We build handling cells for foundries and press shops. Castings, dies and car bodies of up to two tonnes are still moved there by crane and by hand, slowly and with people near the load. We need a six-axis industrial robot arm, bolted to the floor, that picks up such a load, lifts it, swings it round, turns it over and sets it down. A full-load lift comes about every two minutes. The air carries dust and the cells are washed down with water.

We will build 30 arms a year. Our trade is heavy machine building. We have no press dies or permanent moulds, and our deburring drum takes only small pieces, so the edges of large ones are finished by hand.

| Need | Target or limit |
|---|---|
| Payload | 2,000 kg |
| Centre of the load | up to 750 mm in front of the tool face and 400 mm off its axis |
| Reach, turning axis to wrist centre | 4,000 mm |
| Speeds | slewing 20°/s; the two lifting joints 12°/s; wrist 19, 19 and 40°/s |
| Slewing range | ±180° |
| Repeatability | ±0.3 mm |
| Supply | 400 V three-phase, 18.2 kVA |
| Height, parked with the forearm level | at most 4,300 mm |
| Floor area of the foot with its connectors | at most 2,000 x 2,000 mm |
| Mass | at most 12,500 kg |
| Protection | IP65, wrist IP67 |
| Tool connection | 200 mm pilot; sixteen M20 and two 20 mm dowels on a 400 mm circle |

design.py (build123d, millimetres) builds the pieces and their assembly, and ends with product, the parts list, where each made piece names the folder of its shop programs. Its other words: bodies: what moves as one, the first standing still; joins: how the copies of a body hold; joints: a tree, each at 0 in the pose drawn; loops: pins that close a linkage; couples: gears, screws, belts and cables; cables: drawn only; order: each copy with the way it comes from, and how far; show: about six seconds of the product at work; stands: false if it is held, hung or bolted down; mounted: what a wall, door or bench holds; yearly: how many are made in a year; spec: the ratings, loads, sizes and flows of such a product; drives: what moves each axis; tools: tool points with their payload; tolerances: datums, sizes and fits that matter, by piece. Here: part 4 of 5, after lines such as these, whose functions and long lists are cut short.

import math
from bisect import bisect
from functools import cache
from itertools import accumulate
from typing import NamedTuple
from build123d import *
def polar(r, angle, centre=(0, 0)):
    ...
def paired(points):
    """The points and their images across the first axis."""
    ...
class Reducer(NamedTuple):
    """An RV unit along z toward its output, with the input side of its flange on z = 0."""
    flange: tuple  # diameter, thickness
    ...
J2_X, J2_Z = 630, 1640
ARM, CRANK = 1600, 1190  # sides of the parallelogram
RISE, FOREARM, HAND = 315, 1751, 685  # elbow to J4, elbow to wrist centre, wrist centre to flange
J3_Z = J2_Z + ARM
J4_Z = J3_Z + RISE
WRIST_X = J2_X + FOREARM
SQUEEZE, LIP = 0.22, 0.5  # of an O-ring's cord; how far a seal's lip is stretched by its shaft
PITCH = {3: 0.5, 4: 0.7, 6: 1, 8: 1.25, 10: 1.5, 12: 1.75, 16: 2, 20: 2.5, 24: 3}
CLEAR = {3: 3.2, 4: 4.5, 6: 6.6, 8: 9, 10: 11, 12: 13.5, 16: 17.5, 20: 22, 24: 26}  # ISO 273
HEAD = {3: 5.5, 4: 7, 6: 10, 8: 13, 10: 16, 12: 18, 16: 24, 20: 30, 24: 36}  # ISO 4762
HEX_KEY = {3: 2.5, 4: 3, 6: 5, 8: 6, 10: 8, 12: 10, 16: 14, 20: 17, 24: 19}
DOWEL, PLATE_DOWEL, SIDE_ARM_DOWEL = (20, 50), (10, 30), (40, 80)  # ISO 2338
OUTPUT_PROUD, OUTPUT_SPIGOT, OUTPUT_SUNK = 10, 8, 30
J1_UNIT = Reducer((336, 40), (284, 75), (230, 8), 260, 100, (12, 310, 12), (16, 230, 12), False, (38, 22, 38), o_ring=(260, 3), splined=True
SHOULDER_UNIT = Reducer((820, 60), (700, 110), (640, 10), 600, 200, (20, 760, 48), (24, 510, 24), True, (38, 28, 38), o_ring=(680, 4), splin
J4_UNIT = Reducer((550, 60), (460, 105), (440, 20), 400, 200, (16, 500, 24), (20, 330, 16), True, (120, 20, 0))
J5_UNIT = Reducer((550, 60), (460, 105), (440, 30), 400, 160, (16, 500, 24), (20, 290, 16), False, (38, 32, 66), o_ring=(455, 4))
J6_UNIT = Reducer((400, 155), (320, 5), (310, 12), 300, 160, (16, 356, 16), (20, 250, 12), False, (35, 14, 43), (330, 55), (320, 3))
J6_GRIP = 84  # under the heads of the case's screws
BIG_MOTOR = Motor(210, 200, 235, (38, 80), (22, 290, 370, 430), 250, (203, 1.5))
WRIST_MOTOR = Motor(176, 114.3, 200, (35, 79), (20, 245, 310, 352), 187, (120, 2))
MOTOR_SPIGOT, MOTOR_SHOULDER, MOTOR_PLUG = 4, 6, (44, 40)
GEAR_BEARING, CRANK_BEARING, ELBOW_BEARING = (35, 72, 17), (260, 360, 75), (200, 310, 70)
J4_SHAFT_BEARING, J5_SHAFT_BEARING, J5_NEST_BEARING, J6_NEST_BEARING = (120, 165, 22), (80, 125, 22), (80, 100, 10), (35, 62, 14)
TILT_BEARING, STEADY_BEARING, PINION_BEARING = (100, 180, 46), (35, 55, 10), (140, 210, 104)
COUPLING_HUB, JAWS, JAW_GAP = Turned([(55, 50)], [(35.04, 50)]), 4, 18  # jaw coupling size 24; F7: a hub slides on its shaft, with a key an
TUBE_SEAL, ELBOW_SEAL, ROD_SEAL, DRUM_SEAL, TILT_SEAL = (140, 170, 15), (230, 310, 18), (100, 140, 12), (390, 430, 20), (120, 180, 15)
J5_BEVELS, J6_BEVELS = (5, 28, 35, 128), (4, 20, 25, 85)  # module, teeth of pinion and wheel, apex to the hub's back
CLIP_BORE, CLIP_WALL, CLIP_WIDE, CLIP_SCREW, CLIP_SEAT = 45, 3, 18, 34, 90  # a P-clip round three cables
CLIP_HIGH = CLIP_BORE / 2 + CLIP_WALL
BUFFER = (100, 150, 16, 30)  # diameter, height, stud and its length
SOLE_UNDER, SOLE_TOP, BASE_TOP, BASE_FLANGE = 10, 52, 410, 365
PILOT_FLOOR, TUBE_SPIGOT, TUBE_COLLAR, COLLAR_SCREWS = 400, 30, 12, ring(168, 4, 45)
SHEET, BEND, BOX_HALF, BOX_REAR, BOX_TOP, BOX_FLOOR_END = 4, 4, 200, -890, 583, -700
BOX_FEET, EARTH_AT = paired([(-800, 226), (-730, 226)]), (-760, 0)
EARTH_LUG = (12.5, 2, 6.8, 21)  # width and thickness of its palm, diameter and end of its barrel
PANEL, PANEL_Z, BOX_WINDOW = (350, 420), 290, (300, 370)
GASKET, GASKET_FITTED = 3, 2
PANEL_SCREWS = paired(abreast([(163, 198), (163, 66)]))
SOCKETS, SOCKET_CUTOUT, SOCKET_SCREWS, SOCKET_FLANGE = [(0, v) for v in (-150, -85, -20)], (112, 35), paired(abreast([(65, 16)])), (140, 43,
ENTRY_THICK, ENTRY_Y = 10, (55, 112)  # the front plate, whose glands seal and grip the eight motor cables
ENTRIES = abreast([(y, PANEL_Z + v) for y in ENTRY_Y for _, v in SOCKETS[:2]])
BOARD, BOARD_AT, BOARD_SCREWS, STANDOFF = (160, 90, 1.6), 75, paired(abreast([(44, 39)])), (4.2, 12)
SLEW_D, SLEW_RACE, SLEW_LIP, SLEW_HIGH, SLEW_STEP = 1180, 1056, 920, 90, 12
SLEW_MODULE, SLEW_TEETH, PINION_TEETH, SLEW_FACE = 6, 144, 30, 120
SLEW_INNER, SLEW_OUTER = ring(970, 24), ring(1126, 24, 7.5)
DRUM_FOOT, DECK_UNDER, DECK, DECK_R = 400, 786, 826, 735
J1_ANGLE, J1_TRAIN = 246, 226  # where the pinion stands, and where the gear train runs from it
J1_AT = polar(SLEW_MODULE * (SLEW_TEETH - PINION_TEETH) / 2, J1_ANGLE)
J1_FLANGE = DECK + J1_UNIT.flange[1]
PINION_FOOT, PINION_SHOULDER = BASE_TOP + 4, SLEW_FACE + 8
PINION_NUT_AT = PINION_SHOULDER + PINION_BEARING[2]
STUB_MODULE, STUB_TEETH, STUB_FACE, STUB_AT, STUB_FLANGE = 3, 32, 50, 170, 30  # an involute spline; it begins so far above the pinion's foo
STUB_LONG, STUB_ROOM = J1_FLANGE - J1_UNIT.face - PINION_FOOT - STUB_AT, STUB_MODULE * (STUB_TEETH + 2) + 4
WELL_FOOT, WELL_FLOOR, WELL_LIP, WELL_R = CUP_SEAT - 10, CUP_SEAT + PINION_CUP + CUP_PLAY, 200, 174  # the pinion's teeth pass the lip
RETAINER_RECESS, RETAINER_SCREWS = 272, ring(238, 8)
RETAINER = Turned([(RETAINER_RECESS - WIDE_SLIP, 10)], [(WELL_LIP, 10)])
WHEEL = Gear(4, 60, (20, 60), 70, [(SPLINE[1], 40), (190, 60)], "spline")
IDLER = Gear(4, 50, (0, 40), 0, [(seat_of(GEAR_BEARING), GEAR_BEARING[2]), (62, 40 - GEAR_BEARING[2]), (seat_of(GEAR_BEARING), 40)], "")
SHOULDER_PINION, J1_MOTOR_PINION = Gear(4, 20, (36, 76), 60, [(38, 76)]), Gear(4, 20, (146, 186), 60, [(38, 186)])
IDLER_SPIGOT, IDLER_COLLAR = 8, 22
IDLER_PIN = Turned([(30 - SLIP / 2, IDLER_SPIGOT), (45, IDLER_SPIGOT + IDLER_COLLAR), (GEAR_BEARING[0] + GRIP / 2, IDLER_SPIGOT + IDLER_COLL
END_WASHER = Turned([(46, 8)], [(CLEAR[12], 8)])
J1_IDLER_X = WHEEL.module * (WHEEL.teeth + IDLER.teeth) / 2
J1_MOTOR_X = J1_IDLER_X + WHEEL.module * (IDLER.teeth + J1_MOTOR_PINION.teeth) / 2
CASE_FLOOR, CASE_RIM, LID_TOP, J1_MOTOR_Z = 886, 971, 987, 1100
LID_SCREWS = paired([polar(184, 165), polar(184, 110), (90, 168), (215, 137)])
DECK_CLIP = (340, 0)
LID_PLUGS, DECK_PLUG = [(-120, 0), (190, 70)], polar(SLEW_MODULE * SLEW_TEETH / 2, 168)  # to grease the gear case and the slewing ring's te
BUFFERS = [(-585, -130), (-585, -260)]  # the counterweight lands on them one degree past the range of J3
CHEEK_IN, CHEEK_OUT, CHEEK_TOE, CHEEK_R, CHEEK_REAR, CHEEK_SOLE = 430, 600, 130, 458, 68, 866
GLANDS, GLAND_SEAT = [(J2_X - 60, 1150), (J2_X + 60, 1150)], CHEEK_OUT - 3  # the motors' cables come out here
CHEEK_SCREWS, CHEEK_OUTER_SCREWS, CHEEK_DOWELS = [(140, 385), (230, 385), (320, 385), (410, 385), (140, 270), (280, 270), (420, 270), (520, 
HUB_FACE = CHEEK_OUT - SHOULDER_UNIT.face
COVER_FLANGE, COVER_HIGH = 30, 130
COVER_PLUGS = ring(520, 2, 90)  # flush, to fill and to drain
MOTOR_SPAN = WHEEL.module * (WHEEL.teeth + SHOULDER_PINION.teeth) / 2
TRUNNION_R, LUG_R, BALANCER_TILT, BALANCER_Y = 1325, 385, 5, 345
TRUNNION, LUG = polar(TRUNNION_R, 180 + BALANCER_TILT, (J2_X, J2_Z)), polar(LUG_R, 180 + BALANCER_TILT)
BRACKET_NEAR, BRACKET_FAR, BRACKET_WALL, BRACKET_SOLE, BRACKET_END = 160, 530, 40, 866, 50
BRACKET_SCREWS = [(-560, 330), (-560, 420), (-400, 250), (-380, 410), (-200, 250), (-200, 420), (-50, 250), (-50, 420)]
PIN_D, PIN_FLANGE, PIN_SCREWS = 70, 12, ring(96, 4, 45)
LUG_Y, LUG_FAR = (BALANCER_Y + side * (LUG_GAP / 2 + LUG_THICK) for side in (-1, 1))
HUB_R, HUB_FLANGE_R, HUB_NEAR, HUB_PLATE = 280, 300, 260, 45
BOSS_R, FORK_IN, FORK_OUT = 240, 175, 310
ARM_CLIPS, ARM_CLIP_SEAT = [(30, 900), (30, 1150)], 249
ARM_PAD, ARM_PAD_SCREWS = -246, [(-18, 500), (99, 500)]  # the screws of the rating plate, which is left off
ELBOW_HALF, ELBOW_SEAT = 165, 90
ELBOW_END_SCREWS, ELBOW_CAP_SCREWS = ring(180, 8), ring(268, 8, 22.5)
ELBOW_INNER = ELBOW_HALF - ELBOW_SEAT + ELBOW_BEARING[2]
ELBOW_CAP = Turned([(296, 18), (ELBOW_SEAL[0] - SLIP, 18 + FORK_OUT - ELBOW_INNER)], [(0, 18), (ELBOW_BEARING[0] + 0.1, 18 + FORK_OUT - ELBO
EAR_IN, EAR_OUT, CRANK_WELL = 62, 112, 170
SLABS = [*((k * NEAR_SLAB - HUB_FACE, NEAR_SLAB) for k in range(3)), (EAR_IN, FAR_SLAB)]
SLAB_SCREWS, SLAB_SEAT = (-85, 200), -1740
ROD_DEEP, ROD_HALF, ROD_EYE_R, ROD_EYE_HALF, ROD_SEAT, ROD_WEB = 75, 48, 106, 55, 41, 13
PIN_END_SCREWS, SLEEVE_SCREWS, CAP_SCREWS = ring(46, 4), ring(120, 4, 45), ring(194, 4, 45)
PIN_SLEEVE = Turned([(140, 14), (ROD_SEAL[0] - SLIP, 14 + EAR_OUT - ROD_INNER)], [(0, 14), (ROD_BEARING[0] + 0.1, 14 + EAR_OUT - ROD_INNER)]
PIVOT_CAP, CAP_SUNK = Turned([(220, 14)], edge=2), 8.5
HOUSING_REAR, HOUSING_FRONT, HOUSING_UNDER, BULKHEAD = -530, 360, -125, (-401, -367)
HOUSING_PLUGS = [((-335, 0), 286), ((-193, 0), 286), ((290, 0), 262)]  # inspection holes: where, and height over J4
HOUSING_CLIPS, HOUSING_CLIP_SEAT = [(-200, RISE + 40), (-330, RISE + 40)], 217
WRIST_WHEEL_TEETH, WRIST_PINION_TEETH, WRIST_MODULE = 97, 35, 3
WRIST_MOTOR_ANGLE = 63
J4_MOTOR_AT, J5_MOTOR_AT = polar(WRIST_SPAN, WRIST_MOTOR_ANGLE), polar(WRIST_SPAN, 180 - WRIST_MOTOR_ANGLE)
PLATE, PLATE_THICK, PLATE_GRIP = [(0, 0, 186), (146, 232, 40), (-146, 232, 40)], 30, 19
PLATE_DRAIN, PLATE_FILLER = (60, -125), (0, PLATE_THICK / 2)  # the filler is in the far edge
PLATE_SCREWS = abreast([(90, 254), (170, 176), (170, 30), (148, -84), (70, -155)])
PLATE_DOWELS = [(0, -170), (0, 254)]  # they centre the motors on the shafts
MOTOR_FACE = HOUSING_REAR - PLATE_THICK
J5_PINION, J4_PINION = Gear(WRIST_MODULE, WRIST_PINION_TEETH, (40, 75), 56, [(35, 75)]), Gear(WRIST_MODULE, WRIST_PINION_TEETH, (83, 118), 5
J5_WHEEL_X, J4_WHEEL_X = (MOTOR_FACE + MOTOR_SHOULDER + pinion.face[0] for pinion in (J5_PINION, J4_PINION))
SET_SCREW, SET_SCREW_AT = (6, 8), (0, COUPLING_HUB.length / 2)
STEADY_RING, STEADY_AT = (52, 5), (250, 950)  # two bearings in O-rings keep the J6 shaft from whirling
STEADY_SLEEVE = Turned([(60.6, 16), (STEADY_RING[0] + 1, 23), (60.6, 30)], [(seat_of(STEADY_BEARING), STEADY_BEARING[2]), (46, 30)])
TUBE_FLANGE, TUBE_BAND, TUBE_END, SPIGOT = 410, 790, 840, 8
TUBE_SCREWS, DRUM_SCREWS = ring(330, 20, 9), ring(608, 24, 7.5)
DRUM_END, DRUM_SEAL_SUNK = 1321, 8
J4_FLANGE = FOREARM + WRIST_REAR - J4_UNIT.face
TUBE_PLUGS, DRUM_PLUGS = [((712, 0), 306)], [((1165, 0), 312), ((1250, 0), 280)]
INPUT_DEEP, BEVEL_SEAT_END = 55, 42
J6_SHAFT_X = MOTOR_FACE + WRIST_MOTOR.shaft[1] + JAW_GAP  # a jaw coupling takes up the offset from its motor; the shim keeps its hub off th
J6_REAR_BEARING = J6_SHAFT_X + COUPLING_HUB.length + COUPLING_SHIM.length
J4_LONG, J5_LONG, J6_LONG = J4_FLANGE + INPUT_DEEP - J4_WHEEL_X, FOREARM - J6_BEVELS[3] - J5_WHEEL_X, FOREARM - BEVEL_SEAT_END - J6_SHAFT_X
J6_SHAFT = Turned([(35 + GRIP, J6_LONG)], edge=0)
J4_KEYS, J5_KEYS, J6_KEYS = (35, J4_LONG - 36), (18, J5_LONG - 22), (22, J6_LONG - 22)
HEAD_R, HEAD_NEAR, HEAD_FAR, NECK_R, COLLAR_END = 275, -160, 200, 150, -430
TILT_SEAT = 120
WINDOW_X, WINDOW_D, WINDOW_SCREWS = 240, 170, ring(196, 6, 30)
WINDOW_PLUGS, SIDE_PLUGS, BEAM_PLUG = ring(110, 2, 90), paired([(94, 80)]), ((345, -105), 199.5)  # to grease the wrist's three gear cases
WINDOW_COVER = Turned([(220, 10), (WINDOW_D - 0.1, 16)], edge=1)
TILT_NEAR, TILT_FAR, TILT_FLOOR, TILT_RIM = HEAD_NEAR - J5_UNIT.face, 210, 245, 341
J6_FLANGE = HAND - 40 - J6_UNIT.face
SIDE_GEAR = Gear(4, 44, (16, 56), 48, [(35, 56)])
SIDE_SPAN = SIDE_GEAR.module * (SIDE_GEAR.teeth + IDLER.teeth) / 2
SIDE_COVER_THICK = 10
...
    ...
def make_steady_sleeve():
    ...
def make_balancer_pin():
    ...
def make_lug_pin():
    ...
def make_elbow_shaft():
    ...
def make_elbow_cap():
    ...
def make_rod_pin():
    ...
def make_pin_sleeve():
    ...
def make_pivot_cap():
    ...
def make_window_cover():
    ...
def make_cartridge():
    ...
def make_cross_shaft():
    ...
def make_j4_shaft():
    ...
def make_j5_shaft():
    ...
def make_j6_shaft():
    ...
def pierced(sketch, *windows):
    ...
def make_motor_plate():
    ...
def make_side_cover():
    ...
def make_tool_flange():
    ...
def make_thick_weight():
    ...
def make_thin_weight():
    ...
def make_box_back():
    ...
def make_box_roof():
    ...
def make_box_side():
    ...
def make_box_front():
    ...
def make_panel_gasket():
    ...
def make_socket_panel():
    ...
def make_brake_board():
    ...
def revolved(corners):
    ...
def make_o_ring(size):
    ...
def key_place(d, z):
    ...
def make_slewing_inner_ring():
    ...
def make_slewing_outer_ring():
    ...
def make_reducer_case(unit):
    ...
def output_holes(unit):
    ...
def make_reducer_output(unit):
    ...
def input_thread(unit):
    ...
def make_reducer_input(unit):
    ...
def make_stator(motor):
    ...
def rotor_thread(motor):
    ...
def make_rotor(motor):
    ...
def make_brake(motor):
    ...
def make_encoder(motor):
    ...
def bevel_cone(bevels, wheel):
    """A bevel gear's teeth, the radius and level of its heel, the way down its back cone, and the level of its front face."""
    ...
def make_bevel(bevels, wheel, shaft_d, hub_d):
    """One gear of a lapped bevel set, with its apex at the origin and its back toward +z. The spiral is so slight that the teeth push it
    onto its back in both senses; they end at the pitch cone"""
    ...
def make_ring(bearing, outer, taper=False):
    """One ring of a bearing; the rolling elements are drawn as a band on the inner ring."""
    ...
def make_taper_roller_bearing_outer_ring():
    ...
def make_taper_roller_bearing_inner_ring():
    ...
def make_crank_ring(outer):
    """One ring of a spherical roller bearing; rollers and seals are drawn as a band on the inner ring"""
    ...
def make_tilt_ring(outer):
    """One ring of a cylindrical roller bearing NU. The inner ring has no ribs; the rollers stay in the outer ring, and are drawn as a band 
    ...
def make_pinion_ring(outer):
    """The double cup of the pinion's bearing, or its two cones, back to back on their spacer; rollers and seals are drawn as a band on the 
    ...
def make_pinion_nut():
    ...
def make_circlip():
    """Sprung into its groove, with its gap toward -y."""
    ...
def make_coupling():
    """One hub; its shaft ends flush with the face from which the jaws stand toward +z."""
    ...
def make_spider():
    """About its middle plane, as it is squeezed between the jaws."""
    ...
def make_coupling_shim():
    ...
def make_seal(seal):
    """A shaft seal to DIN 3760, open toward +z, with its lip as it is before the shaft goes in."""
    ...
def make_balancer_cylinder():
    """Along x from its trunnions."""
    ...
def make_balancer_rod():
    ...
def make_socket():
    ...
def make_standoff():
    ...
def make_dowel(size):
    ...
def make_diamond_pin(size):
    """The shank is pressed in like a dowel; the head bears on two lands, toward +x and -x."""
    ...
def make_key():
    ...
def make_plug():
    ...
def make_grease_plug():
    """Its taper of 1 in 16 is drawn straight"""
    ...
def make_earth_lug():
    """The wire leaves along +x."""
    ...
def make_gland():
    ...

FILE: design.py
def make_clip():
    """The cables run along y."""
    with BuildPart() as clip:
        extrude(on("+Y", -CLIP_WIDE / 2, disc(2 * CLIP_HIGH - 0.4, (0, CLIP_HIGH))), CLIP_WIDE)
        extrude(on("+Z", 0, pierced(oblong(-2, CLIP_SCREW + 10, -CLIP_WIDE / 2, CLIP_WIDE / 2), disc(CLEAR[8], (CLIP_SCREW, 0)))), CLIP_WALL - 0.5)
        extrude(on("+Y", -CLIP_WIDE / 2, disc(CLIP_BORE, (0, CLIP_HIGH))), CLIP_WIDE, mode=Mode.SUBTRACT)
    return clip.part


def make_buffer():
    d, high, stud, long = BUFFER
    return revolved([(0, -long), (stud / 2, -long), (stud / 2, 0), (d / 2, 0), (d / 2, high, 6), (0, high)])


def make_set_screw():
    """ISO 4026"""
    d, long = SET_SCREW
    with BuildPart() as screw:
        revolve(half("Z", [(0, -long), (d / 2 - 1, -long), (d / 2, 1 - long), (d / 2, 0), (0, 0)]), Axis.Z)
        with BuildSketch():
            RegularPolygon(d / 4, 6, major_radius=False)
        extrude(amount=-3.5, mode=Mode.SUBTRACT)
    return screw.part


@cache
def make_screw(d, length):
    """ISO 4762"""
    r = HEAD[d] / 2
    with BuildPart() as screw:
        revolve(half("Z", [(0, -length), (d / 2 - 0.5, -length), (d / 2, 0.5 - length), (d / 2, 0), (r, 0), (r, 0.9 * d), (r - 0.1 * d, d), (0, d)]), Axis.Z)
        with BuildSketch(Plane.XY.offset(d)):
            RegularPolygon(HEX_KEY[d] / 2, 6, major_radius=False)
        extrude(amount=-0.55 * d, mode=Mode.SUBTRACT)
    return screw.part


# ---- Where the pieces stand. Of two like copies on the shoulder, the first is the far one (J2) and the second the near one (J3).
SIDES = (1, -1)
SHOULDER, ELBOW, J4_AXIS, WRIST = Pos(J2_X, 0, J2_Z), Pos(J2_X, 0, J3_Z), Pos(J2_X, 0, J4_Z), Pos(WRIST_X, 0, J4_Z)
PIVOTS = [Pos(J2_X - CRANK, 0, z) for z in (J2_Z, J3_Z)]
J1_CASE = Pos(*J1_AT) * Rot(0, 0, J1_TRAIN)
COVERS = [SHOULDER * put(across(side), side * CHEEK_OUT) for side in SIDES]
BALANCER = put("+Z", TRUNNION[1], (TRUNNION[0], BALANCER_Y)) * Rot(0, -BALANCER_TILT, 0)
PANEL_PLACE = put("-X", BOX_REAR - GASKET_FITTED, (0, PANEL_Z), 180)
EARTH_PLACE = put("+Z", SOLE_TOP + SHEET, EARTH_AT, 180)
PLATE_PLACE = J4_AXIS * put("-X", HOUSING_REAR, spin=180)
FLANGE_PLACE = WRIST * put("+X", HAND - FLANGE_THICK)

SLEW_SPIN = J1_ANGLE * (1 - SLEW_TEETH / PINION_TEETH)
J1_IDLER_SPIN = in_mesh(0, WHEEL.teeth, IDLER.teeth, 0)
SHAFT_SPIN = 180  # the keys of the long shafts face the near side
SIDE_IDLER_SPIN = in_mesh(0, SIDE_GEAR.teeth, IDLER.teeth, 0)
CROSS_AXES = [((0, 0), 0), ((2 * SIDE_SPAN, 0), in_mesh(SIDE_IDLER_SPIN, IDLER.teeth, SIDE_GEAR.teeth, 0))]

J1_REDUCER, J1_OUTPUT = J1_CASE * put("-Z", J1_FLANGE), put("-Z", J1_FLANGE, J1_AT, SLEW_SPIN)
SHOULDER_REDUCERS = [cover * put("-Z", 0) for cover in COVERS]
J4_REDUCER, J5_REDUCER, J6_REDUCER = J4_AXIS * put("+X", J4_FLANGE), WRIST * put("-Y", HEAD_NEAR), WRIST * put("+X", J6_FLANGE)
SLEW_PINION_PLACE = put("+Z", PINION_FOOT, J1_AT, SLEW_SPIN)
STUB_PLACE, PINION_BEARING_PLACE, RETAINER_PLACE = SLEW_PINION_PLACE * Pos(0, 0, STUB_AT), SLEW_PINION_PLACE * Pos(0, 0, PINION_SHOULDER), put("+Z", WELL_FLOOR, J1_AT)
WHEELS = [J1_REDUCER * put("-Z", -J1_UNIT.shaft[1]), *(place * put("-Z", -SHOULDER_UNIT.shaft[1]) for place in SHOULDER_REDUCERS)]

# each motor: its frame, its way, the level of its flange, where it stands, the turn of its plug and of its key
LARGE_MOTORS = [(J1_CASE, "-Z", J1_MOTOR_Z, (J1_MOTOR_X, 0), 180, in_mesh(J1_IDLER_SPIN, IDLER.teeth, J1_MOTOR_PINION.teeth, 0)),
                *((cover, "-Z", COVER_HIGH, polar(MOTOR_SPAN, angle), 90 * side, in_mesh(0, WHEEL.teeth, SHOULDER_PINION.teeth, angle)) for cover, side in zip(COVERS, SIDES) for angle in (0, 180))]
SMALL_MOTORS = [(J4_AXIS, "+X", MOTOR_FACE, J4_MOTOR_AT, 90, in_mesh(SHAFT_SPIN, WRIST_WHEEL_TEETH, WRIST_PINION_TEETH, WRIST_MOTOR_ANGLE)),
                (J4_AXIS, "+X", MOTOR_FACE, J5_MOTOR_AT, 90, in_mesh(SHAFT_SPIN, WRIST_WHEEL_TEETH, WRIST_PINION_TEETH, 180 - WRIST_MOTOR_ANGLE)),
                (J4_AXIS, "+X", MOTOR_FACE, (0, 0), 270, SHAFT_SPIN + 180 / JAWS)]
LARGE_STATORS, WRIST_STATORS = ([frame * put(way, level, at, plug) for frame, way, level, at, plug, _ in motors] for motors in (LARGE_MOTORS, SMALL_MOTORS))
LARGE_ROTORS, WRIST_ROTORS = ([frame * put(way, level, at, key) for frame, way, level, at, _, key in motors] for motors in (LARGE_MOTORS, SMALL_MOTORS))
PINIONS = [place * Pos(0, 0, MOTOR_SHOULDER) for place in LARGE_ROTORS + WRIST_ROTORS[:2]]

IDLER_PINS = [J1_CASE * put("+Z", CASE_FLOOR - IDLER_SPIGOT, (J1_IDLER_X, 0), J1_IDLER_SPIN), WRIST * put("+Y", SIDE_IDLER_SEAT - IDLER_SPIGOT, (SIDE_SPAN, 0), SIDE_IDLER_SPIN)]
IDLERS = [pin * Pos(0, 0, IDLER_SPIGOT + IDLER_COLLAR) for pin in IDLER_PINS]
CARTRIDGES = [WRIST * put("-Y", CARTRIDGE_TOP, at) for at, _ in CROSS_AXES]
CROSS_APEXES = [WRIST * put("+Y", 0, *cross) for cross in CROSS_AXES]
J5_BEVEL_WHEEL, J6_BEVEL_WHEEL = WRIST * put("-Y", 0), WRIST * put("+X", 2 * SIDE_SPAN)  # on the reducers' inputs
CROSS_SHAFTS, SIDE_GEARS = ([apex * Pos(0, 0, level) for apex in CROSS_APEXES] for level in (BEVEL_SEAT_END, CARTRIDGE_TOP))

LONG_SHAFTS = [J4_AXIS * put("+X", x, spin=SHAFT_SPIN) for x in (J4_WHEEL_X, J5_WHEEL_X, J6_SHAFT_X)]
COUPLINGS = [LONG_SHAFTS[2] * put("-Z", COUPLING_HUB.length), WRIST_ROTORS[2] * Pos(0, 0, WRIST_MOTOR.shaft[1] - COUPLING_HUB.length)]
SET_SCREWS = [hub * put("-X", -J6_SHAFT.outside[0][0] / 2 - SET_SCREW[1], SET_SCREW_AT) for hub in COUPLINGS]
KEYS = [shaft * key_place(d, z) for shaft, d, seats in zip(LONG_SHAFTS + CROSS_SHAFTS, (120, 80, 35, 35, 35), (J4_KEYS, J5_KEYS, J6_KEYS, CROSS_KEYS, CROSS_KEYS)) for z in seats]
BALANCER_PINS = [put("+Y", BRACKET_NEAR - PIN_FLANGE, TRUNNION), put("-Y", BRACKET_FAR + PIN_FLANGE, TRUNNION)]
LUG_PIN_PLACE = SHOULDER * put("+Y", LUG_Y - PIN_FLANGE, LUG)
SLEEVES = [pivot * put("-Y", EAR_OUT + PIN_SLEEVE.outside[0][1]) for pivot in PIVOTS]
PIVOT_CAPS = [pivot * put("+Y", y) for pivot, y in zip(PIVOTS, (-HUB_FACE, -EAR_OUT - PIVOT_CAP.length))]
ELBOW_CAP_PLACE = ELBOW * put("-Y", FORK_OUT + ELBOW_CAP.outside[0][1])
WINDOW_PLACE = WRIST * put("-X", WINDOW_X + WINDOW_COVER.outside[0][1])
SOCKET_PLACES = [PANEL_PLACE * put("+Z", SHEET, at) for at in SOCKETS]
BOARD_PLACE = PANEL_PLACE * put("-Z", SHEET - STANDOFF[1], (0, BOARD_AT))

# the washers that hold gears and idlers on their shafts: place, body and the length of the screw
WASHERS = [*((place * Pos(0, 0, WHEEL.inside[0][1]), body, 35) for place, body in zip(WHEELS, ("J1 input", "J2 input", "J3 input"))),
           *((place * Pos(0, 0, gear.inside[0][1]), body, length) for place, gear, body, length in zip(
               PINIONS, (J1_MOTOR_PINION, *[SHOULDER_PINION] * 4, J4_PINION, J5_PINION), ("J1 rotor", "J2 rotor A", "J2 rotor B", "J3 rotor A", "J3 rotor B", "J4 rotor", "J5 rotor"), (150, 35, 35, 35, 35, 80, 35))),
           *((place * Pos(0, 0, IDLER_PIN.length), body, 100) for place, body in zip(IDLER_PINS, ("turret", "tilt"))),
           *((place * Pos(0, 0, SIDE_GEAR.face[1]), body, 35) for place, body in zip(SIDE_GEARS, ("cross shaft", "side shaft"))),
           *((place * put("-Z", bevel_cone(bevels, True)[-1]), body, 35) for place, bevels, body in ((J5_BEVEL_WHEEL, J5_BEVELS, "J5 input"), (J6_BEVEL_WHEEL, J6_BEVELS, "J6 input")))]

GEAR_BEARINGS = [*(idler * Pos(0, 0, z) for idler in IDLERS for z in (0, IDLER.face[1] - GEAR_BEARING[2])), *(place * Pos(0, 0, z) for place in CARTRIDGES for z in (0, CARTRIDGE_LONG - GEAR_BEARING[2]))]
ELBOW_BEARINGS, ELBOW_SEALS = ([ELBOW * put(across(-side), side * y) for side in SIDES] for y in (ELBOW_INNER, ELBOW_HALF))
ROD_BEARINGS = [pivot * put(across(side), side * (ROD_EYE_HALF - ROD_SEAT)) for pivot in PIVOTS for side in SIDES]
ROD_SEALS = [pivot * put(across(-side), side * ROD_EYE_HALF) for pivot in PIVOTS for side in SIDES]
CRANK_BEARING_PLACE, TILT_BEARING_PLACE = SHOULDER * put("+Y", -HUB_NEAR), WRIST * put("+Y", TILT_SEAT)
J4_BEARING_PLACE, J5_BEARING_PLACE = J4_AXIS * put("+X", BULKHEAD[0]), WRIST * put("-X", -J5_BEVELS[3])
J5_NEST_PLACES, STEADIES = [J4_AXIS * put("+X", J4_WHEEL_X), J4_AXIS * put("-X", J4_WHEEL_X + J4_LONG)], [J4_AXIS * put("+X", x) for x in STEADY_AT]
J6_NEST_PLACES = [J4_AXIS * put("+X", J6_REAR_BEARING), WRIST * put("-X", -J6_BEVELS[3])]
PLUGS = [J4_AXIS * put("+Z", top, at) for at, top in HOUSING_PLUGS + TUBE_PLUGS + DRUM_PLUGS]
CLIPS = [put("+Z", DECK, DECK_CLIP, 90), *(SHOULDER * put("+Y", ARM_CLIP_SEAT, at, 180) for at in ARM_CLIPS), *(ELBOW * put("+Y", HOUSING_CLIP_SEAT, at, 270) for at in HOUSING_CLIPS)]
CLIP_BODIES = ("turret", "lower arm", "lower arm", "upper arm", "upper arm")
# each pair of pins: its frame, its way, the level of the shanks' ends, and where the dowel and the diamond pin stand; the lands lie square to the line between them
PIN_PAIRS = [*((Location(), "+Z", DECK - DOWEL[1] / 2, *((x, side * y) for x, y in CHEEK_DOWELS)) for side in SIDES), (J4_AXIS, "-X", HOUSING_REAR + PLATE_DOWEL[1] / 2, *PLATE_DOWELS)]
DOWELS = [frame * put(way, level, at) for frame, way, level, at, _ in PIN_PAIRS]
DIAMOND_PINS = [frame * put(way, level, at, math.degrees(math.atan2(at[1] - mate[1], at[0] - mate[0])) + 90) for frame, way, level, mate, at in PIN_PAIRS]
SIDE_ARM_PINS = [WRIST * put("-Y", TILT_NEAR + SIDE_ARM_DOWEL[1] / 2, at) for at in SIDE_ARM_DOWELS]


def heads(body, frames, way, level, points):
    """Screws with their heads this way, bearing on that level."""
    return [(body, frame * put(way, level, at)) for frame in (frames if isinstance(frames, list) else [frames]) for at in points]


def case_heads(body, frames, unit, way, level):
    return heads(body, frames, way, level, circle_of(unit.case_screws))


def output_heads(body, frames, unit, way, level):
    return heads(body, frames, way, level, circle_of(unit.output_screws))


def end_heads(length):
    return [(body, place * Pos(0, 0, END_WASHER.length)) for place, body, long in WASHERS if long == length]


# name: thread, length, and the body and place of each copy
HOME = Location()
SCREWS = {
    "Cable tube screw": (8, 25, heads("base", HOME, "+Z", PILOT_FLOOR + TUBE_COLLAR, COLLAR_SCREWS)),
    "Slewing inner screw": (20, 80, heads("base", HOME, "-Z", BASE_FLANGE, SLEW_INNER)),
    "Slewing outer screw": (20, 120, heads("turret", HOME, "-Z", BASE_TOP + SLEW_STEP, SLEW_OUTER)),
    "Slew pinion screw": (16, 55, output_heads("slew pinion", STUB_PLACE, J1_UNIT, "-Z", STUB_LONG - STUB_FLANGE)),
    "Retainer screw": (8, 25, heads("turret", RETAINER_PLACE, "+Z", RETAINER.length, RETAINER_SCREWS)),
    "Gear case screw": (12, 80, case_heads("turret", J1_CASE, J1_UNIT, "+Z", CASE_FLOOR)),
    "Pedestal screw": (10, 30, heads("turret", J1_CASE, "+Z", LID_TOP - 2, LID_SCREWS)),
    "Motor screw": (12, 40, heads("turret", LARGE_STATORS, "-Z", -BIG_MOTOR.lengths[0], motor_screws(BIG_MOTOR)) + heads("upper arm", WRIST_STATORS, "-Z", -WRIST_MOTOR.lengths[0], motor_screws(WRIST_MOTOR))),
    "End screw": (12, 35, end_heads(35)),
    "J1 pinion screw": (12, 150, end_heads(150)),
    "J4 pinion screw": (12, 80, end_heads(80)),
    "Idler screw": (12, 100, end_heads(100)),
    "Foot screw": (24, 75, heads("turret", HOME, "+Z", CHEEK_SOLE - 2, paired(CHEEK_SCREWS + CHEEK_OUTER_SCREWS) + BRACKET_SCREWS)),
    "Balancer pin screw": (10, 30, heads("turret", BALANCER_PINS, "-Z", 0, PIN_SCREWS) + heads("lower arm", LUG_PIN_PLACE, "-Z", 0, PIN_SCREWS)),
    "Drive screw": (24, 180, [head for body, place in zip(("lower arm", "crank"), SHOULDER_REDUCERS) for head in output_heads(body, place, SHOULDER_UNIT, "-Z", OUTPUT_SUNK)]),
    "J4 drive screw": (20, 180, output_heads("wrist", J4_REDUCER, J4_UNIT, "-Z", OUTPUT_SUNK)),
    "Rim screw": (20, 130, case_heads("turret", COVERS, SHOULDER_UNIT, "+Z", COVER_FLANGE)),
    "Plate seat screw": (12, 20, heads("lower arm", SHOULDER, "-Y", ARM_PAD, ARM_PAD_SCREWS)),
    "Weight screw": (24, 400, heads("crank", SHOULDER, "-X", SLAB_SEAT, slab_screws())),
    "Pin preload screw": (10, 35, heads("crank", SLEEVES[0], "-Z", 0, PIN_END_SCREWS) + heads("upper arm", SLEEVES[1], "-Z", 0, PIN_END_SCREWS)),
    "Sleeve screw": (8, 30, heads("crank", SLEEVES[0], "-Z", 0, SLEEVE_SCREWS) + heads("upper arm", SLEEVES[1], "-Z", 0, SLEEVE_SCREWS)),
    "Pivot cap screw": (8, 20, heads("crank", PIVOT_CAPS[0], "-Z", CAP_SUNK, CAP_SCREWS) + heads("upper arm", PIVOT_CAPS[1], "-Z", CAP_SUNK, CAP_SCREWS)),
    "Elbow cap screw": (10, 35, heads("lower arm", ELBOW_CAP_PLACE, "-Z", 0, ELBOW_END_SCREWS + ELBOW_CAP_SCREWS)),
    "Motor plate screw": (10, 35, heads("upper arm", PLATE_PLACE, "+Z", PLATE_GRIP, PLATE_SCREWS)),
    "Tube screw": (20, 90, heads("upper arm", J4_AXIS, "+X", TUBE_FLANGE, TUBE_SCREWS)),
    "Drum screw": (16, 80, heads("upper arm", J4_AXIS, "-X", TUBE_BAND, DRUM_SCREWS)),
    "J4 case screw": (16, 90, case_heads("upper arm", J4_REDUCER, J4_UNIT, "-Z", 0)),
    "J5 case screw": (16, 90, case_heads("wrist", J5_REDUCER, J5_UNIT, "+Z", J5_UNIT.flange[1])),
    "Window screw": (8, 20, heads("wrist", WINDOW_PLACE, "-Z", 0, WINDOW_SCREWS)),
    "Cartridge screw": (10, 30, heads("tilt", CARTRIDGES, "-Z", 0, CARTRIDGE_SCREWS)),
    "Side cover screw": (8, 25, heads("tilt", WRIST, "+Y", TILT_RIM + SIDE_COVER_THICK, SIDE_COVER_SCREWS)),
    "Side arm screw": (20, 65, heads("tilt", WRIST, "-Y", TILT_NEAR - SIDE_ARM_LOW, circle_of(J5_UNIT.output_screws) + SIDE_ARM_SCREWS)),
    "J6 case screw": (16, 110, case_heads("tilt", J6_REDUCER, J6_UNIT, "+Z", J6_GRIP)),
    "Flange screw": (20, 50, output_heads("flange", FLANGE_PLACE, J6_UNIT, "+Z", FLANGE_GRIP)),
    "Clip screw": (8, 12, [head for body, clip in zip(CLIP_BODIES, CLIPS) for head in heads(body, clip, "+Z", CLIP_WALL - 0.5, [(CLIP_SCREW, 0)])]),
    "Box screw": (10, 20, heads("base", HOME, "+Z", SOLE_TOP + SHEET, BOX_FEET)),
    "Earth screw": (8, 16, heads("base", EARTH_PLACE, "+Z", EARTH_LUG[1], [(0, 0)])),
    "Panel screw": (4, 10, heads("base", PANEL_PLACE, "+Z", SHEET, PANEL_SCREWS)),
    "Socket screw": (4, 10, heads("base", SOCKET_PLACES, "+Z", SOCKET_FLANGE[2], SOCKET_SCREWS)),
    "Board screw": (3, 8, heads("base", BOARD_PLACE, "+Z", BOARD[2], BOARD_SCREWS)),
}
GREASE_PLUGS = [*heads("turret", J1_CASE, "+Z", LID_TOP, LID_PLUGS), *heads("turret", HOME, "+Z", DECK, [DECK_PLUG]), *heads("turret", COVERS, "+Z", COVER_HIGH, COVER_PLUGS),
                *heads("wrist", WINDOW_PLACE, "-Z", 0, WINDOW_PLUGS), *heads("tilt", WRIST, "+Y", TILT_RIM + SIDE_COVER_THICK, SIDE_PLUGS), *heads("tilt", WRIST, "+Z", BEAM_PLUG[1], BEAM_PLUG[:1]),
                *heads("upper arm", PLATE_PLACE, "+Z", PLATE_THICK, [PLATE_DRAIN]), *heads("upper arm", PLATE_PLACE, "-X", -PLATE[0][2], [PLATE_FILLER])]


def copies(piece, places):
    return [place * piece for place in places]


def o_rings(unit, places):
    """The O-rings of these motors or reducers, each on the floor of its groove."""
    sunk = (0.5 - SQUEEZE) * unit.o_ring[1] * (1 if isinstance(unit, Reducer) else -1)
    return copies(make_o_ring(unit.o_ring), [place * Pos(0, 0, sunk) for place in places])


def screws(name):
    d, length, seats = SCREWS[name]
    return copies(make_screw(d, length), [place for _, place in seats])


if __name__ == "__main__":
    assembly = Compound(children=[
        HOME * make_base(),  # Base-1
        Pos(0, 0, PILOT_FLOOR - TUBE_SPIGOT) * make_cable_tube(),  # Cable tube-1
        Pos(0, 0, BASE_TOP) * make_slewing_inner_ring(),  # Slewing inner ring-1
        Pos(0, 0, BASE_TOP) * make_slewing_outer_ring(),  # Slewing outer ring-1
        HOME * make_turret(),  # Turret-1
        put("-Z", DECK - 1) * make_seal(TUBE_SEAL),  # Tube seal-1
        J1_REDUCER * make_reducer_case(J1_UNIT),  # J1 reducer case-1
        J1_OUTPUT * make_reducer_output(J1_UNIT),  # J1 reducer output-1
        J1_REDUCER * make_reducer_input(J1_UNIT),  # J1 reducer input-1
        *o_rings(J1_UNIT, [J1_REDUCER]),  # J1 O-ring
        SLEW_PINION_PLACE * make_slew_pinion(),  # Slew pinion-1
        SLEW_PINION_PLACE * Pos(0, 0, PINION_NUT_AT) * make_pinion_nut(),  # Pinion nut-1
        STUB_PLACE * make_pinion_stub(),  # Pinion stub-1
        RETAINER_PLACE * make_bearing_retainer(),  # Bearing retainer-1
        J1_CASE * make_gear_case(),  # Gear case-1
        J1_CASE * make_motor_pedestal(),  # Motor pedestal-1
        PINIONS[0] * make_j1_pinion(),  # J1 pinion-1
        *copies(make_input_wheel(), WHEELS),  # Input wheel
        *copies(make_idler_pin(), IDLER_PINS),  # Idler pin
        *copies(make_idler(), IDLERS),  # Idler
        *copies(make_end_washer(), [place for place, _, _ in WASHERS]),  # End washer
        *copies(make_stator(BIG_MOTOR), LARGE_STATORS),  # Large stator
        *copies(make_rotor(BIG_MOTOR), LARGE_ROTORS),  # Large rotor
        *copies(make_brake(BIG_MOTOR), LARGE_STATORS),  # Large brake
        *copies(make_encoder(BIG_MOTOR), LARGE_STATORS),  # Large encoder
        *o_rings(BIG_MOTOR, LARGE_STATORS),  # Large O-ring
        *copies(make_buffer(), [put("+Z", DECK, at) for at in BUFFERS]),  # Stop buffer
        HOME * make_far_cheek(),  # Far cheek-1
        HOME * make_near_cheek(),  # Near cheek-1
        *copies(make_dowel(DOWEL), DOWELS[:2]),  # Dowel
        *copies(make_diamond_pin(DOWEL), DIAMOND_PINS[:2]),  # Diamond pin
        DOWELS[2] * make_dowel(PLATE_DOWEL),  # Plate dowel-1
        DIAMOND_PINS[2] * make_diamond_pin(PLATE_DOWEL),  # Plate diamond pin-1
        *copies(make_dowel(SIDE_ARM_DOWEL), SIDE_ARM_PINS),  # Side arm dowel
        *copies(make_reducer_case(SHOULDER_UNIT), SHOULDER_REDUCERS),  # Shoulder reducer case
        *copies(make_reducer_output(SHOULDER_UNIT), SHOULDER_REDUCERS),  # Shoulder reducer output
        *copies(make_reducer_input(SHOULDER_UNIT), SHOULDER_REDUCERS),  # Shoulder reducer input
        *o_rings(SHOULDER_UNIT, SHOULDER_REDUCERS),  # Shoulder O-ring
        *copies(make_shoulder_cover(), COVERS),  # Shoulder cover
        *copies(make_shoulder_pinion(), PINIONS[1:5]),  # Shoulder pinion
        HOME * make_balancer_bracket(),  # Balancer bracket-1
        BALANCER * make_balancer_cylinder(),  # Balancer cylinder-1
        BALANCER * make_balancer_rod(),  # Balancer rod-1
        *copies(make_balancer_pin(), BALANCER_PINS),  # Balancer pin
        LUG_PIN_PLACE * make_lug_pin(),  # Lug pin-1
        SHOULDER * make_lower_arm(),  # Lower arm-1
        SHOULDER * make_crank(),  # Crank-1
        *copies(make_thick_weight(), [SHOULDER * put("-Y", start + thick) for start, thick in SLABS[:-1]]),  # Thick weight
        SHOULDER * put("-Y", sum(SLABS[-1])) * make_thin_weight(),  # Thin weight-1
        PIVOTS[0] * make_rod(),  # Rod-1
        *copies(make_rod_pin(), [pivot * put("+Y", 1 - EAR_OUT) for pivot in PIVOTS]),  # Rod pin
        *copies(make_pin_sleeve(), SLEEVES),  # Pin sleeve
        *copies(make_pivot_cap(), PIVOT_CAPS),  # Pivot cap
        *copies(make_seal(ROD_SEAL), ROD_SEALS),  # Rod seal
        ELBOW * put("+Y", -FORK_OUT) * make_elbow_shaft(),  # Elbow shaft-1
        ELBOW_CAP_PLACE * make_elbow_cap(),  # Elbow cap-1
        *copies(make_seal(ELBOW_SEAL), ELBOW_SEALS),  # Elbow seal
        ELBOW * make_elbow_housing(),  # Elbow housing-1
        PLATE_PLACE * make_motor_plate(),  # Motor plate-1
        *copies(make_stator(WRIST_MOTOR), WRIST_STATORS),  # Wrist stator
        *copies(make_rotor(WRIST_MOTOR), WRIST_ROTORS),  # Wrist rotor
        *copies(make_brake(WRIST_MOTOR), WRIST_STATORS),  # Wrist brake
        *copies(make_encoder(WRIST_MOTOR), WRIST_STATORS),  # Wrist encoder
        *o_rings(WRIST_MOTOR, WRIST_STATORS),  # Wrist O-ring
        PINIONS[5] * make_j4_pinion(),  # J4 pinion-1
        PINIONS[6] * make_j5_pinion(),  # J5 pinion-1
        LONG_SHAFTS[0] * make_j4_wheel(),  # J4 wheel-1
        LONG_SHAFTS[1] * make_j5_wheel(),  # J5 wheel-1
        *copies(make_coupling(), COUPLINGS),  # Coupling
        LONG_SHAFTS[2] * Pos(0, 0, -JAW_GAP / 2) * make_spider(),  # Coupling spider-1
        LONG_SHAFTS[2] * Pos(0, 0, COUPLING_HUB.length) * make_coupling_shim(),  # Coupling shim-1
        *copies(make_set_screw(), SET_SCREWS),  # Set screw
        LONG_SHAFTS[0] * make_j4_shaft(),  # J4 shaft-1
        LONG_SHAFTS[1] * make_j5_shaft(),  # J5 shaft-1
        LONG_SHAFTS[2] * make_j6_shaft(),  # J6 shaft-1
        *copies(make_steady_sleeve(), STEADIES),  # Steady sleeve
        *copies(make_o_ring(STEADY_RING), [place * Pos(0, 0, sum(end for _, end in STEADY_SLEEVE.outside[:2]) / 2) for place in STEADIES]),  # Steady O-ring
        *copies(make_key(), KEYS),  # Key
        J4_AXIS * make_forearm_tube(),  # Forearm tube-1
        J4_AXIS * make_forearm_drum(),  # Forearm drum-1
        *copies(make_plug(), PLUGS),  # Inspection plug
        *copies(make_grease_plug(), [place for _, place in GREASE_PLUGS]),  # Grease plug
        J4_AXIS * put("-X", DRUM_END - DRUM_SEAL_SUNK) * make_seal(DRUM_SEAL),  # Drum seal-1
        J4_REDUCER * make_reducer_case(J4_UNIT),  # J4 reducer case-1
        J4_REDUCER * make_reducer_output(J4_UNIT),  # J4 reducer output-1
        J4_REDUCER * Rot(0, 0, SHAFT_SPIN) * make_reducer_input(J4_UNIT),  # J4 reducer input-1
        WRIST * make_wrist_body(),  # Wrist body-1
        WINDOW_PLACE * make_window_cover(),  # Window cover-1
        WRIST * put("-Y", HEAD_FAR) * make_seal(TILT_SEAL),  # Tilt seal-1
        WRIST * put("-X", 0, spin=SHAFT_SPIN) * make_bevel(J5_BEVELS, False, 80, 104),  # J5 bevel pinion-1
        J5_BEVEL_WHEEL * make_bevel(J5_BEVELS, True, 38, 70),  # J5 bevel wheel-1
        *copies(make_bevel(J6_BEVELS, False, 35, 54), [WRIST * put("-X", 0, spin=SHAFT_SPIN), CROSS_APEXES[1]]),  # J6 bevel pinion
        *copies(make_bevel(J6_BEVELS, True, 35, 56), [CROSS_APEXES[0], J6_BEVEL_WHEEL]),  # J6 bevel wheel
        J5_REDUCER * make_reducer_case(J5_UNIT),  # J5 reducer case-1
        J5_REDUCER * make_reducer_output(J5_UNIT),  # J5 reducer output-1
        J5_REDUCER * make_reducer_input(J5_UNIT),  # J5 reducer input-1
        *o_rings(J5_UNIT, [J5_REDUCER]),  # J5 O-ring
        WRIST * make_tilting_housing(),  # Tilting housing-1
        WRIST * put("-Y", TILT_NEAR) * make_side_arm(),  # Side arm-1
        WRIST * put("+Y", TILT_RIM) * make_side_cover(),  # Side cover-1
        *copies(make_cartridge(), CARTRIDGES),  # Cartridge
        *copies(make_cross_shaft(), CROSS_SHAFTS),  # Cross shaft
        *copies(make_side_gear(), SIDE_GEARS),  # Side gear
        J6_REDUCER * make_reducer_case(J6_UNIT),  # J6 reducer case-1
        J6_REDUCER * make_reducer_output(J6_UNIT),  # J6 reducer output-1
        J6_REDUCER * make_reducer_input(J6_UNIT),  # J6 reducer input-1
        *o_rings(J6_UNIT, [J6_REDUCER]),  # J6 O-ring
        FLANGE_PLACE * make_tool_flange(),  # Tool flange-1
        *copies(make_ring(GEAR_BEARING, False), GEAR_BEARINGS),  # Gear bearing inner
        *copies(make_ring(GEAR_BEARING, True), GEAR_BEARINGS),  # Gear bearing outer
        CRANK_BEARING_PLACE * make_crank_ring(False),  # Crank bearing inner-1
        CRANK_BEARING_PLACE * make_crank_ring(True),  # Crank bearing outer-1
        *copies(make_taper_roller_bearing_inner_ring(), ROD_BEARINGS),  # Rod bearing inner
        *copies(make_taper_roller_bearing_outer_ring(), ROD_BEARINGS),  # Rod bearing outer

        *copies(make_ring(ELBOW_BEARING, False, taper=True), ELBOW_BEARINGS),  # Elbow bearing inner
        *copies(make_ring(ELBOW_BEARING, True, taper=True), ELBOW_BEARINGS),  # Elbow bearing outer
        J4_BEARING_PLACE * make_ring(J4_SHAFT_BEARING, False),  # J4 bearing inner-1
        J4_BEARING_PLACE * make_ring(J4_SHAFT_BEARING, True),  # J4 bearing outer-1
        *copies(make_ring(J5_NEST_BEARING, False), J5_NEST_PLACES),  # J5 nest bearing inner
        *copies(make_ring(J5_NEST_BEARING, True), J5_NEST_PLACES),  # J5 nest bearing outer
        J5_BEARING_PLACE * make_ring(J5_SHAFT_BEARING, False),  # J5 front bearing inner-1
        J5_BEARING_PLACE * make_ring(J5_SHAFT_BEARING, True),  # J5 front bearing outer-1
        *copies(make_ring(J6_NEST_BEARING, False), J6_NEST_PLACES),  # J6 bearing inner
        *copies(make_ring(J6_NEST_BEARING, True), J6_NEST_PLACES),  # J6 bearing outer
        *copies(make_ring(STEADY_BEARING, False), STEADIES),  # Steady bearing inner
        *copies(make_ring(STEADY_BEARING, True), STEADIES),  # Steady bearing outer
        TILT_BEARING_PLACE * make_tilt_ring(False),  # Tilt bearing inner-1
        TILT_BEARING_PLACE * make_tilt_ring(True),  # Tilt bearing outer-1
        CARTRIDGES[0] * Pos(0, 0, CARTRIDGE_GROOVE) * make_circlip(),  # Tilt circlip-1
        PINION_BEARING_PLACE * make_pinion_ring(False),  # Pinion bearing inner-1
        PINION_BEARING_PLACE * make_pinion_ring(True),  # Pinion bearing outer-1
        *copies(make_clip(), CLIPS),  # Cable clip
        *copies(make_gland(), [put(across(side), side * GLAND_SEAT, at) for side in SIDES for at in GLANDS] + [put("+X", BOX_FLOOR_END, at) for at in ENTRIES]),  # Cable gland
        HOME * make_box_back(),  # Box back-1
        HOME * make_box_roof(),  # Box roof-1
        *copies(make_box_side(), [put("-Y", y) for y in (BOX_HALF + SHEET, -BOX_HALF)]),  # Box side
        put("+X", BOX_FLOOR_END - ENTRY_THICK) * make_box_front(),  # Box front-1
        EARTH_PLACE * make_earth_lug(),  # Earth lug-1
        PANEL_PLACE * Pos(0, 0, -GASKET_FITTED) * make_panel_gasket(),  # Panel gasket-1
        PANEL_PLACE * make_socket_panel(),  # Socket panel-1
        *copies(make_socket(), SOCKET_PLACES),  # Socket
        *copies(make_standoff(), [BOARD_PLACE * put("+Z", -STANDOFF[1], at) for at in BOARD_SCREWS]),  # Standoff
        BOARD_PLACE * make_brake_board(),  # Brake board-1
        *screws("Cable tube screw"),  # Cable tube screw
        *screws("Slewing inner screw"),  # Slewing inner screw
        *screws("Slewing outer screw"),  # Slewing outer screw
        *screws("Slew pinion screw"),  # Slew pinion screw
        *screws("Retainer screw"),  # Retainer screw
        *screws("Gear case screw"),  # Gear case screw
        *screws("Pedestal screw"),  # Pedestal screw
        *screws("Motor screw"),  # Motor screw
        *screws("End screw"),  # End screw
        *screws("J1 pinion screw"),  # J1 pinion screw
        *screws("J4 pinion screw"),  # J4 pinion screw
        *screws("Idler screw"),  # Idler screw
        *screws("Foot screw"),  # Foot screw
        *screws("Balancer pin screw"),  # Balancer pin screw
        *screws("Drive screw"),  # Drive screw
        *screws("J4 drive screw"),  # J4 drive screw
        *screws("Rim screw"),  # Rim screw
        *screws("Plate seat screw"),  # Plate seat screw
        *screws("Weight screw"),  # Weight screw
        *screws("Pin preload screw"),  # Pin preload screw
        *screws("Sleeve screw"),  # Sleeve screw
        *screws("Pivot cap screw"),  # Pivot cap screw
        *screws("Elbow cap screw"),  # Elbow cap screw
        *screws("Motor plate screw"),  # Motor plate screw
        *screws("Tube screw"),  # Tube screw
        *screws("Drum screw"),  # Drum screw
        *screws("J4 case screw"),  # J4 case screw
        *screws("J5 case screw"),  # J5 case screw
        *screws("Window screw"),  # Window screw
        *screws("Cartridge screw"),  # Cartridge screw
        *screws("Side cover screw"),  # Side cover screw
        *screws("Side arm screw"),  # Side arm screw
        *screws("J6 case screw"),  # J6 case screw
        *screws("Flange screw"),  # Flange screw
        *screws("Clip screw"),  # Clip screw
        *screws("Box screw"),  # Box screw
        *screws("Earth screw"),  # Earth screw
        *screws("Panel screw"),  # Panel screw
        *screws("Socket screw"),  # Socket screw
        *screws("Board screw"),  # Board screw
    ])


# ---- The product
ORANGE, BLACK, BRIGHT = "#eb8231 paint", "#272727 paint", "bright steel"
IRON, GEAR_STEEL, TOUGH, C45, MILD = "ductile iron", "case-hardening steel 16MnCr5", "alloy steel 42CrMo4", "steel C45", "mild steel S235"
SPEEDS = {"J1": 20, "J2": 12, "J3": 12, "J4": 19, "J5": 19, "J6": 40}
LARGE_MOTOR_NAME = "AC servo motor 9 kW 400 V, 57 N m, with 24 V spring brake, thermistor and multi-turn absolute encoder"
SLEWING_NAME = "sealed crossed roller slewing ring 1180 x 854 x 124, hardened inner teeth module 6"
WRIST_MOTOR_NAME = "AC servo motor 7.5 kW 400 V, 48 N m, with 24 V spring brake, thermistor and multi-turn absolute encoder"


def made(material, finish, *names, **words):
    return {name: {"folder": name.lower().replace(" ", "_"), "material": material, "finish": finish, **words} for name in names}


def bought(text, kg, finish=BRIGHT, material="steel", threads=None):
    return {"bought": text, "material": material, "finish": finish, "grams": round(kg * 1000, 1), **({"threads": threads} if threads else {})}


def male(d, pitch, length):
    return [{"male": True, "d": d, "pitch": pitch, "from": [0, 0, 0], "to": [0, 0, -length]}]


def motor_pieces(name, text, motor, kg):
    return {f"{name} stator": bought(text, kg[0], BLACK), f"{name} rotor": bought(text, kg[1], threads=rotor_thread(motor).threads()),
            f"{name} brake": bought(text, kg[2], BLACK), f"{name} encoder": bought(text, kg[3], BLACK, "aluminium")}


def reducer_pieces(name, unit, ratio, allowed, kg, finish=BRIGHT):
    text = f"RV cycloidal reducer {ratio}:1, {allowed} N m at start and stop, with main bearings and seals, flange {unit.flange[0]}"
    return {f"{name} reducer case": bought(text, kg[0], finish),
            f"{name} reducer output": bought(text, kg[1], finish, threads=not unit.through and output_holes(unit).threads()),
            f"{name} reducer input": bought(text, kg[2], threads=unit.shaft[2] and input_thread(unit).threads())}


def bearing_pieces(name, text, size, kg, inner=0.5):
    """inner: that ring's share of the mass."""
    return {f"{name} bearing {part}": bought("{}, {} x {} x {}".format(text, *size), kg * share, material="bearing steel 100Cr6") for part, share in (("inner", inner), ("outer", 1 - inner))}


def seal_piece(size, kg):
    return bought("rotary shaft seal {} x {} x {}, FKM".format(*size), kg, "black rubber", "rubber FKM")


def screw_piece(d, length):
    if d <= 20:
        return {"bought": f"ISO4762 M{d}x{length}"}
    return bought(f"socket cap screw M{d} x {length}, class 12.9", 0.16 + 0.00355 * length, "blackened steel", threads=male(d, PITCH[d], length))


def each(name, *numbers):
    return [f"{name}-{k}" for k in numbers]


def one(*names):
    return [f"{name}-1" for name in names]


def upto(name, last, first=1):
    return each(name, *range(first, last + 1))


def rings(name, k=1):
    return [f"{name} bearing inner-{k}", f"{name} bearing outer-{k}"]


def frame_of(size, *numbers):
    return [f"{size} {part}-{k}" for k in numbers for part in ("stator", "brake", "encoder")]


def reducer(name, k=1):
    return [f"{name} reducer {part}-{k}" for part in ("case", "output", "input")]


BODIES = {
    "base": one("Base"),
    "turret": [*one("Turret", "Slewing outer ring", "Tube seal", "J1 reducer case", "Gear case", "Motor pedestal", "Idler pin", "Far cheek", "Near cheek", "Balancer bracket"), *frame_of("Large", 1, 2, 3, 4, 5), *upto("Dowel", 2), *upto("Diamond pin", 2),
               *upto("Stop buffer", 2), *upto("Shoulder reducer case", 2), *upto("Shoulder cover", 2), *upto("Balancer pin", 2), *upto("Gear bearing inner", 2), *upto("Cable gland", 4),
               *one("J1 O-ring", "Pinion bearing outer", "Bearing retainer"), *upto("Shoulder O-ring", 2), *upto("Large O-ring", 5)],
    "slew pinion": one("Slew pinion", "Pinion bearing inner", "Pinion nut", "Pinion stub", "J1 reducer output"),
    "J1 input": one("J1 reducer input", "Input wheel"),
    "J1 idler": ["Idler-1", *upto("Gear bearing outer", 2)],
    "J1 rotor": one("Large rotor", "J1 pinion"),
    "J2 input": ["Shoulder reducer input-1", "Input wheel-2"],
    "J3 input": ["Shoulder reducer input-2", "Input wheel-3"],
    **{name: [f"Large rotor-{k + 1}", f"Shoulder pinion-{k}"] for k, name in enumerate(("J2 rotor A", "J2 rotor B", "J3 rotor A", "J3 rotor B"), 1)},
    "balancer": one("Balancer cylinder"),
    "balancer rod": one("Balancer rod"),
    "lower arm": [*one("Lower arm", "Shoulder reducer output", "Crank bearing outer", "Elbow shaft", "Elbow cap", "Lug pin"), *upto("Elbow bearing inner", 2)],
    "crank": [*one("Crank", "Crank bearing inner", "Thin weight", "Rod pin", "Pin sleeve", "Pivot cap"), "Shoulder reducer output-2", *upto("Thick weight", 3), *upto("Rod bearing inner", 2)],
    "rod": ["Rod-1", *upto("Rod bearing outer", 4), *upto("Rod seal", 4)],
    "upper arm": [*one("Elbow housing", "Motor plate", "Plate dowel", "Plate diamond pin", "Forearm tube", "Forearm drum", "Drum seal", "J4 reducer case", "J4 bearing outer"), *frame_of("Wrist", 1, 2, 3), *upto("Inspection plug", len(PLUGS)), *upto("Elbow bearing outer", 2),
                  *upto("Wrist O-ring", 3), *upto("Elbow seal", 2), "Rod pin-2", "Pin sleeve-2", "Pivot cap-2", *each("Rod bearing inner", 3, 4)],
    "J4 rotor": one("Wrist rotor", "J4 pinion"),
    "J5 rotor": ["Wrist rotor-2", "J5 pinion-1"],
    "J4 shaft": [*one("J4 shaft", "J4 wheel", "J4 reducer input", "J4 bearing inner"), *upto("J5 nest bearing outer", 2), *each("Key", 1, 2)],
    "J5 shaft": [*one("J5 shaft", "J5 wheel", "J5 bevel pinion", "J5 front bearing inner"), *each("Key", 3, 4),
                 *(copy for name in ("J5 nest bearing inner", "J6 bearing outer", "Steady bearing outer", "Steady sleeve", "Steady O-ring") for copy in upto(name, 2))],
    "J6 shaft": [*one("J6 shaft", "Coupling spider", "Coupling shim", "J6 bevel pinion"), *upto("Coupling", 2), "Wrist rotor-3", *upto("Set screw", 2), *upto("J6 bearing inner", 2), *upto("Steady bearing inner", 2), *each("Key", 5, 6)],
    "wrist": one("Wrist body", "J4 reducer output", "J5 reducer case", "J5 O-ring", "J5 front bearing outer", "Window cover", "Tilt bearing outer", "Tilt seal"),
    "J5 input": one("J5 reducer input", "J5 bevel wheel"),
    "tilt": [*one("Tilting housing", "Side arm", "Side cover", "J5 reducer output", "J6 reducer case", "J6 O-ring", "Tilt bearing inner", "Tilt circlip"), "Idler pin-2", *upto("Side arm dowel", 2), *upto("Cartridge", 2), *each("Gear bearing inner", 3, 4), *upto("Gear bearing outer", 8, 5)],
    "cross shaft": [*one("Cross shaft", "Side gear", "J6 bevel wheel"), *each("Gear bearing inner", 5, 6), *each("Key", 7, 8)],
    "side idler": ["Idler-2", *each("Gear bearing outer", 3, 4)],
    "side shaft": ["Cross shaft-2", "Side gear-2", "J6 bevel pinion-2", *each("Gear bearing inner", 7, 8), *each("Key", 9, 10)],
    "J6 input": ["J6 reducer input-1", "J6 bevel wheel-2"],
    "flange": one("Tool flange", "J6 reducer output"),
}
FASTENED = [*zip(upto("Cable clip", len(CLIPS)), CLIP_BODIES), *((f"End washer-{k}", body) for k, (_, body, _) in enumerate(WASHERS, 1)), *((f"Grease plug-{k}", body) for k, (body, _) in enumerate(GREASE_PLUGS, 1)),
            *((f"{name}-{k}", body) for name, (_, _, seats) in SCREWS.items() for k, (body, _) in enumerate(seats, 1))]


def hinge(name, parent, child, place, way, **words):
    return {"name": name, "type": "hinge", "on": parent, "moves": child, "at": list(place.position), "axis": list(WAYS[way]), **words}


def spinner(name, parent, place, way):
    return hinge(name, parent, name, place, way)


def geared(follows, drive, ratio, follower, driver, unit=False):
    return {"follows": follows, "drive": drive, "ratio": ratio, "between": [follower, driver], **({"unit": True} if unit else {})}


def drive(joint, size, k, rated, peak, **words):
    return {"joint": joint, "by": [f"{size} stator-{k}", f"{size} rotor-{k}"], "rated": rated, "peak": peak, "speed": SPEEDS[joint], "brake": True, **words}


def pressed(seat, *parts):
    return [[part, seat, "press"] for part in parts]


def step(names, way=None, travel=0):
    names = [names] if isinstance(names, str) else names
    return {"put": names, "from": list(WAYS.get(way, way)), "travel": travel} if way else {"put": names}


def screwed(name, first=1, last=None):
    """The step that drives these screws in."""
    _, length, seats = SCREWS[name]
    way = Plane(seats[first - 1][1]).z_dir
    return step(upto(name, last or len(seats), first), tuple(round(v) for v in way), length + 5)


def plugged(*numbers, travel=15):
    """The steps that close these grease holes."""
    return [step(f"Grease plug-{k}", tuple(round(v) for v in Plane(GREASE_PLUGS[k - 1][1]).z_dir), travel) for k in numbers]


def built(name, way, travel, *steps):
    return [{"group": name, "steps": list(steps)}, step("@" + name, way, travel)]


def held(k, way):
    """An end washer and its screw."""
    length = WASHERS[k - 1][2]
    name = {35: "End screw", 150: "J1 pinion screw", 80: "J4 pinion screw", 100: "Idler screw"}[length]
    number = sum(long == length for _, _, long in WASHERS[:k])
    return [step(f"End washer-{k}", way, 40), screwed(name, number, number)]


def hub_steps(k, way):
    return [step(f"Coupling-{k}", way, 70), step(f"Set screw-{k}", tuple(Plane(SET_SCREWS[k - 1]).z_dir), 12)]


def opposite(way):
    return {"+": "-", "-": "+"}[way[0]] + way[1]


def motor_steps(size, k, way, pinion=None, washer=None):
    """A motor gets its O-ring and its pinion, or else its hub of the coupling, on the bench, and comes from this way."""
    unit, first = step([*frame_of(size, k), f"{size} rotor-{k}"]), 4 * (k - 1 + len(LARGE_MOTORS) * (size == "Wrist")) + 1
    geared_up = [step(pinion, opposite(way), 100), *held(washer, opposite(way))] if pinion else hub_steps(2, opposite(way))
    return [*built(f"{size} motor {k}", way, 260, unit, step(f"{size} O-ring-{k}", opposite(way), 100), *geared_up), screwed("Motor screw", first, first + 3)]


def idler_steps(k, way, washer):
    return [step(f"Idler pin-{k}", way, 120),
            *built(f"idler {k}", way, 120, step(f"Idler-{k}"), step(rings("Gear", 2 * k - 1), opposite(way), 30), step(rings("Gear", 2 * k), way, 30)), *held(washer, way)]


def shoulder_steps(k):
    way, drives, rims = across(SIDES[k - 1]), SHOULDER_UNIT.output_screws[2], SHOULDER_UNIT.case_screws[2]
    return [step(reducer("Shoulder", k), way, 260), screwed("Drive screw", drives * (k - 1) + 1, drives * k), step(f"Input wheel-{k + 1}", way, 60), *held(k + 1, way),
            step(f"Shoulder O-ring-{k}", way, 100), step(f"Shoulder cover-{k}", way, 140), screwed("Rim screw", rims * (k - 1) + 1, rims * k), *plugged(2 * k + 2, 2 * k + 3),
            *(s for m in (2 * k, 2 * k + 1) for s in motor_steps("Large", m, way, f"Shoulder pinion-{m - 1}", m + 3))]


def eye_steps(name, k, side):
    return [step(rings(name, k), across(side), 110), step(f"{name} seal-{k}", across(side), 40)]


def pivot_steps(k):
    first, last = 4 * k - 3, 4 * k
    return [step(f"Rod pin-{k}", "-Y", 560), step(f"Pin sleeve-{k}", "+Y", 100), screwed("Pin preload screw", first, last), screwed("Sleeve screw", first, last),
            step(f"Pivot cap-{k}", "-Y", 30), screwed("Pivot cap screw", first, last)]


def steady_steps(k, way):
    return built(f"steady {k}", way, 780, step(f"Steady sleeve-{k}"), step(rings("Steady", k), "-X", 20), step(f"Steady O-ring-{k}", "+X", 20))


def cartridge_steps(k, bevel, *first):
    return [*built(f"cartridge {k}", "+Y", 330, step(f"Cartridge-{k}"), *first, step(rings("Gear", 3 + 2 * k), "+Y", 30), step(rings("Gear", 4 + 2 * k), "-Y", 30), step(f"Cross shaft-{k}", "+Y", 240),
                   step(each("Key", 5 + 2 * k, 6 + 2 * k), tuple(Plane(CROSS_SHAFTS[k - 1]).x_dir), 60), step(bevel, "-Y", 60)),
            screwed("Cartridge screw", 6 * k - 5, 6 * k), step(f"Side gear-{k}", "+Y", 100), *held(12 + k, "+Y")]
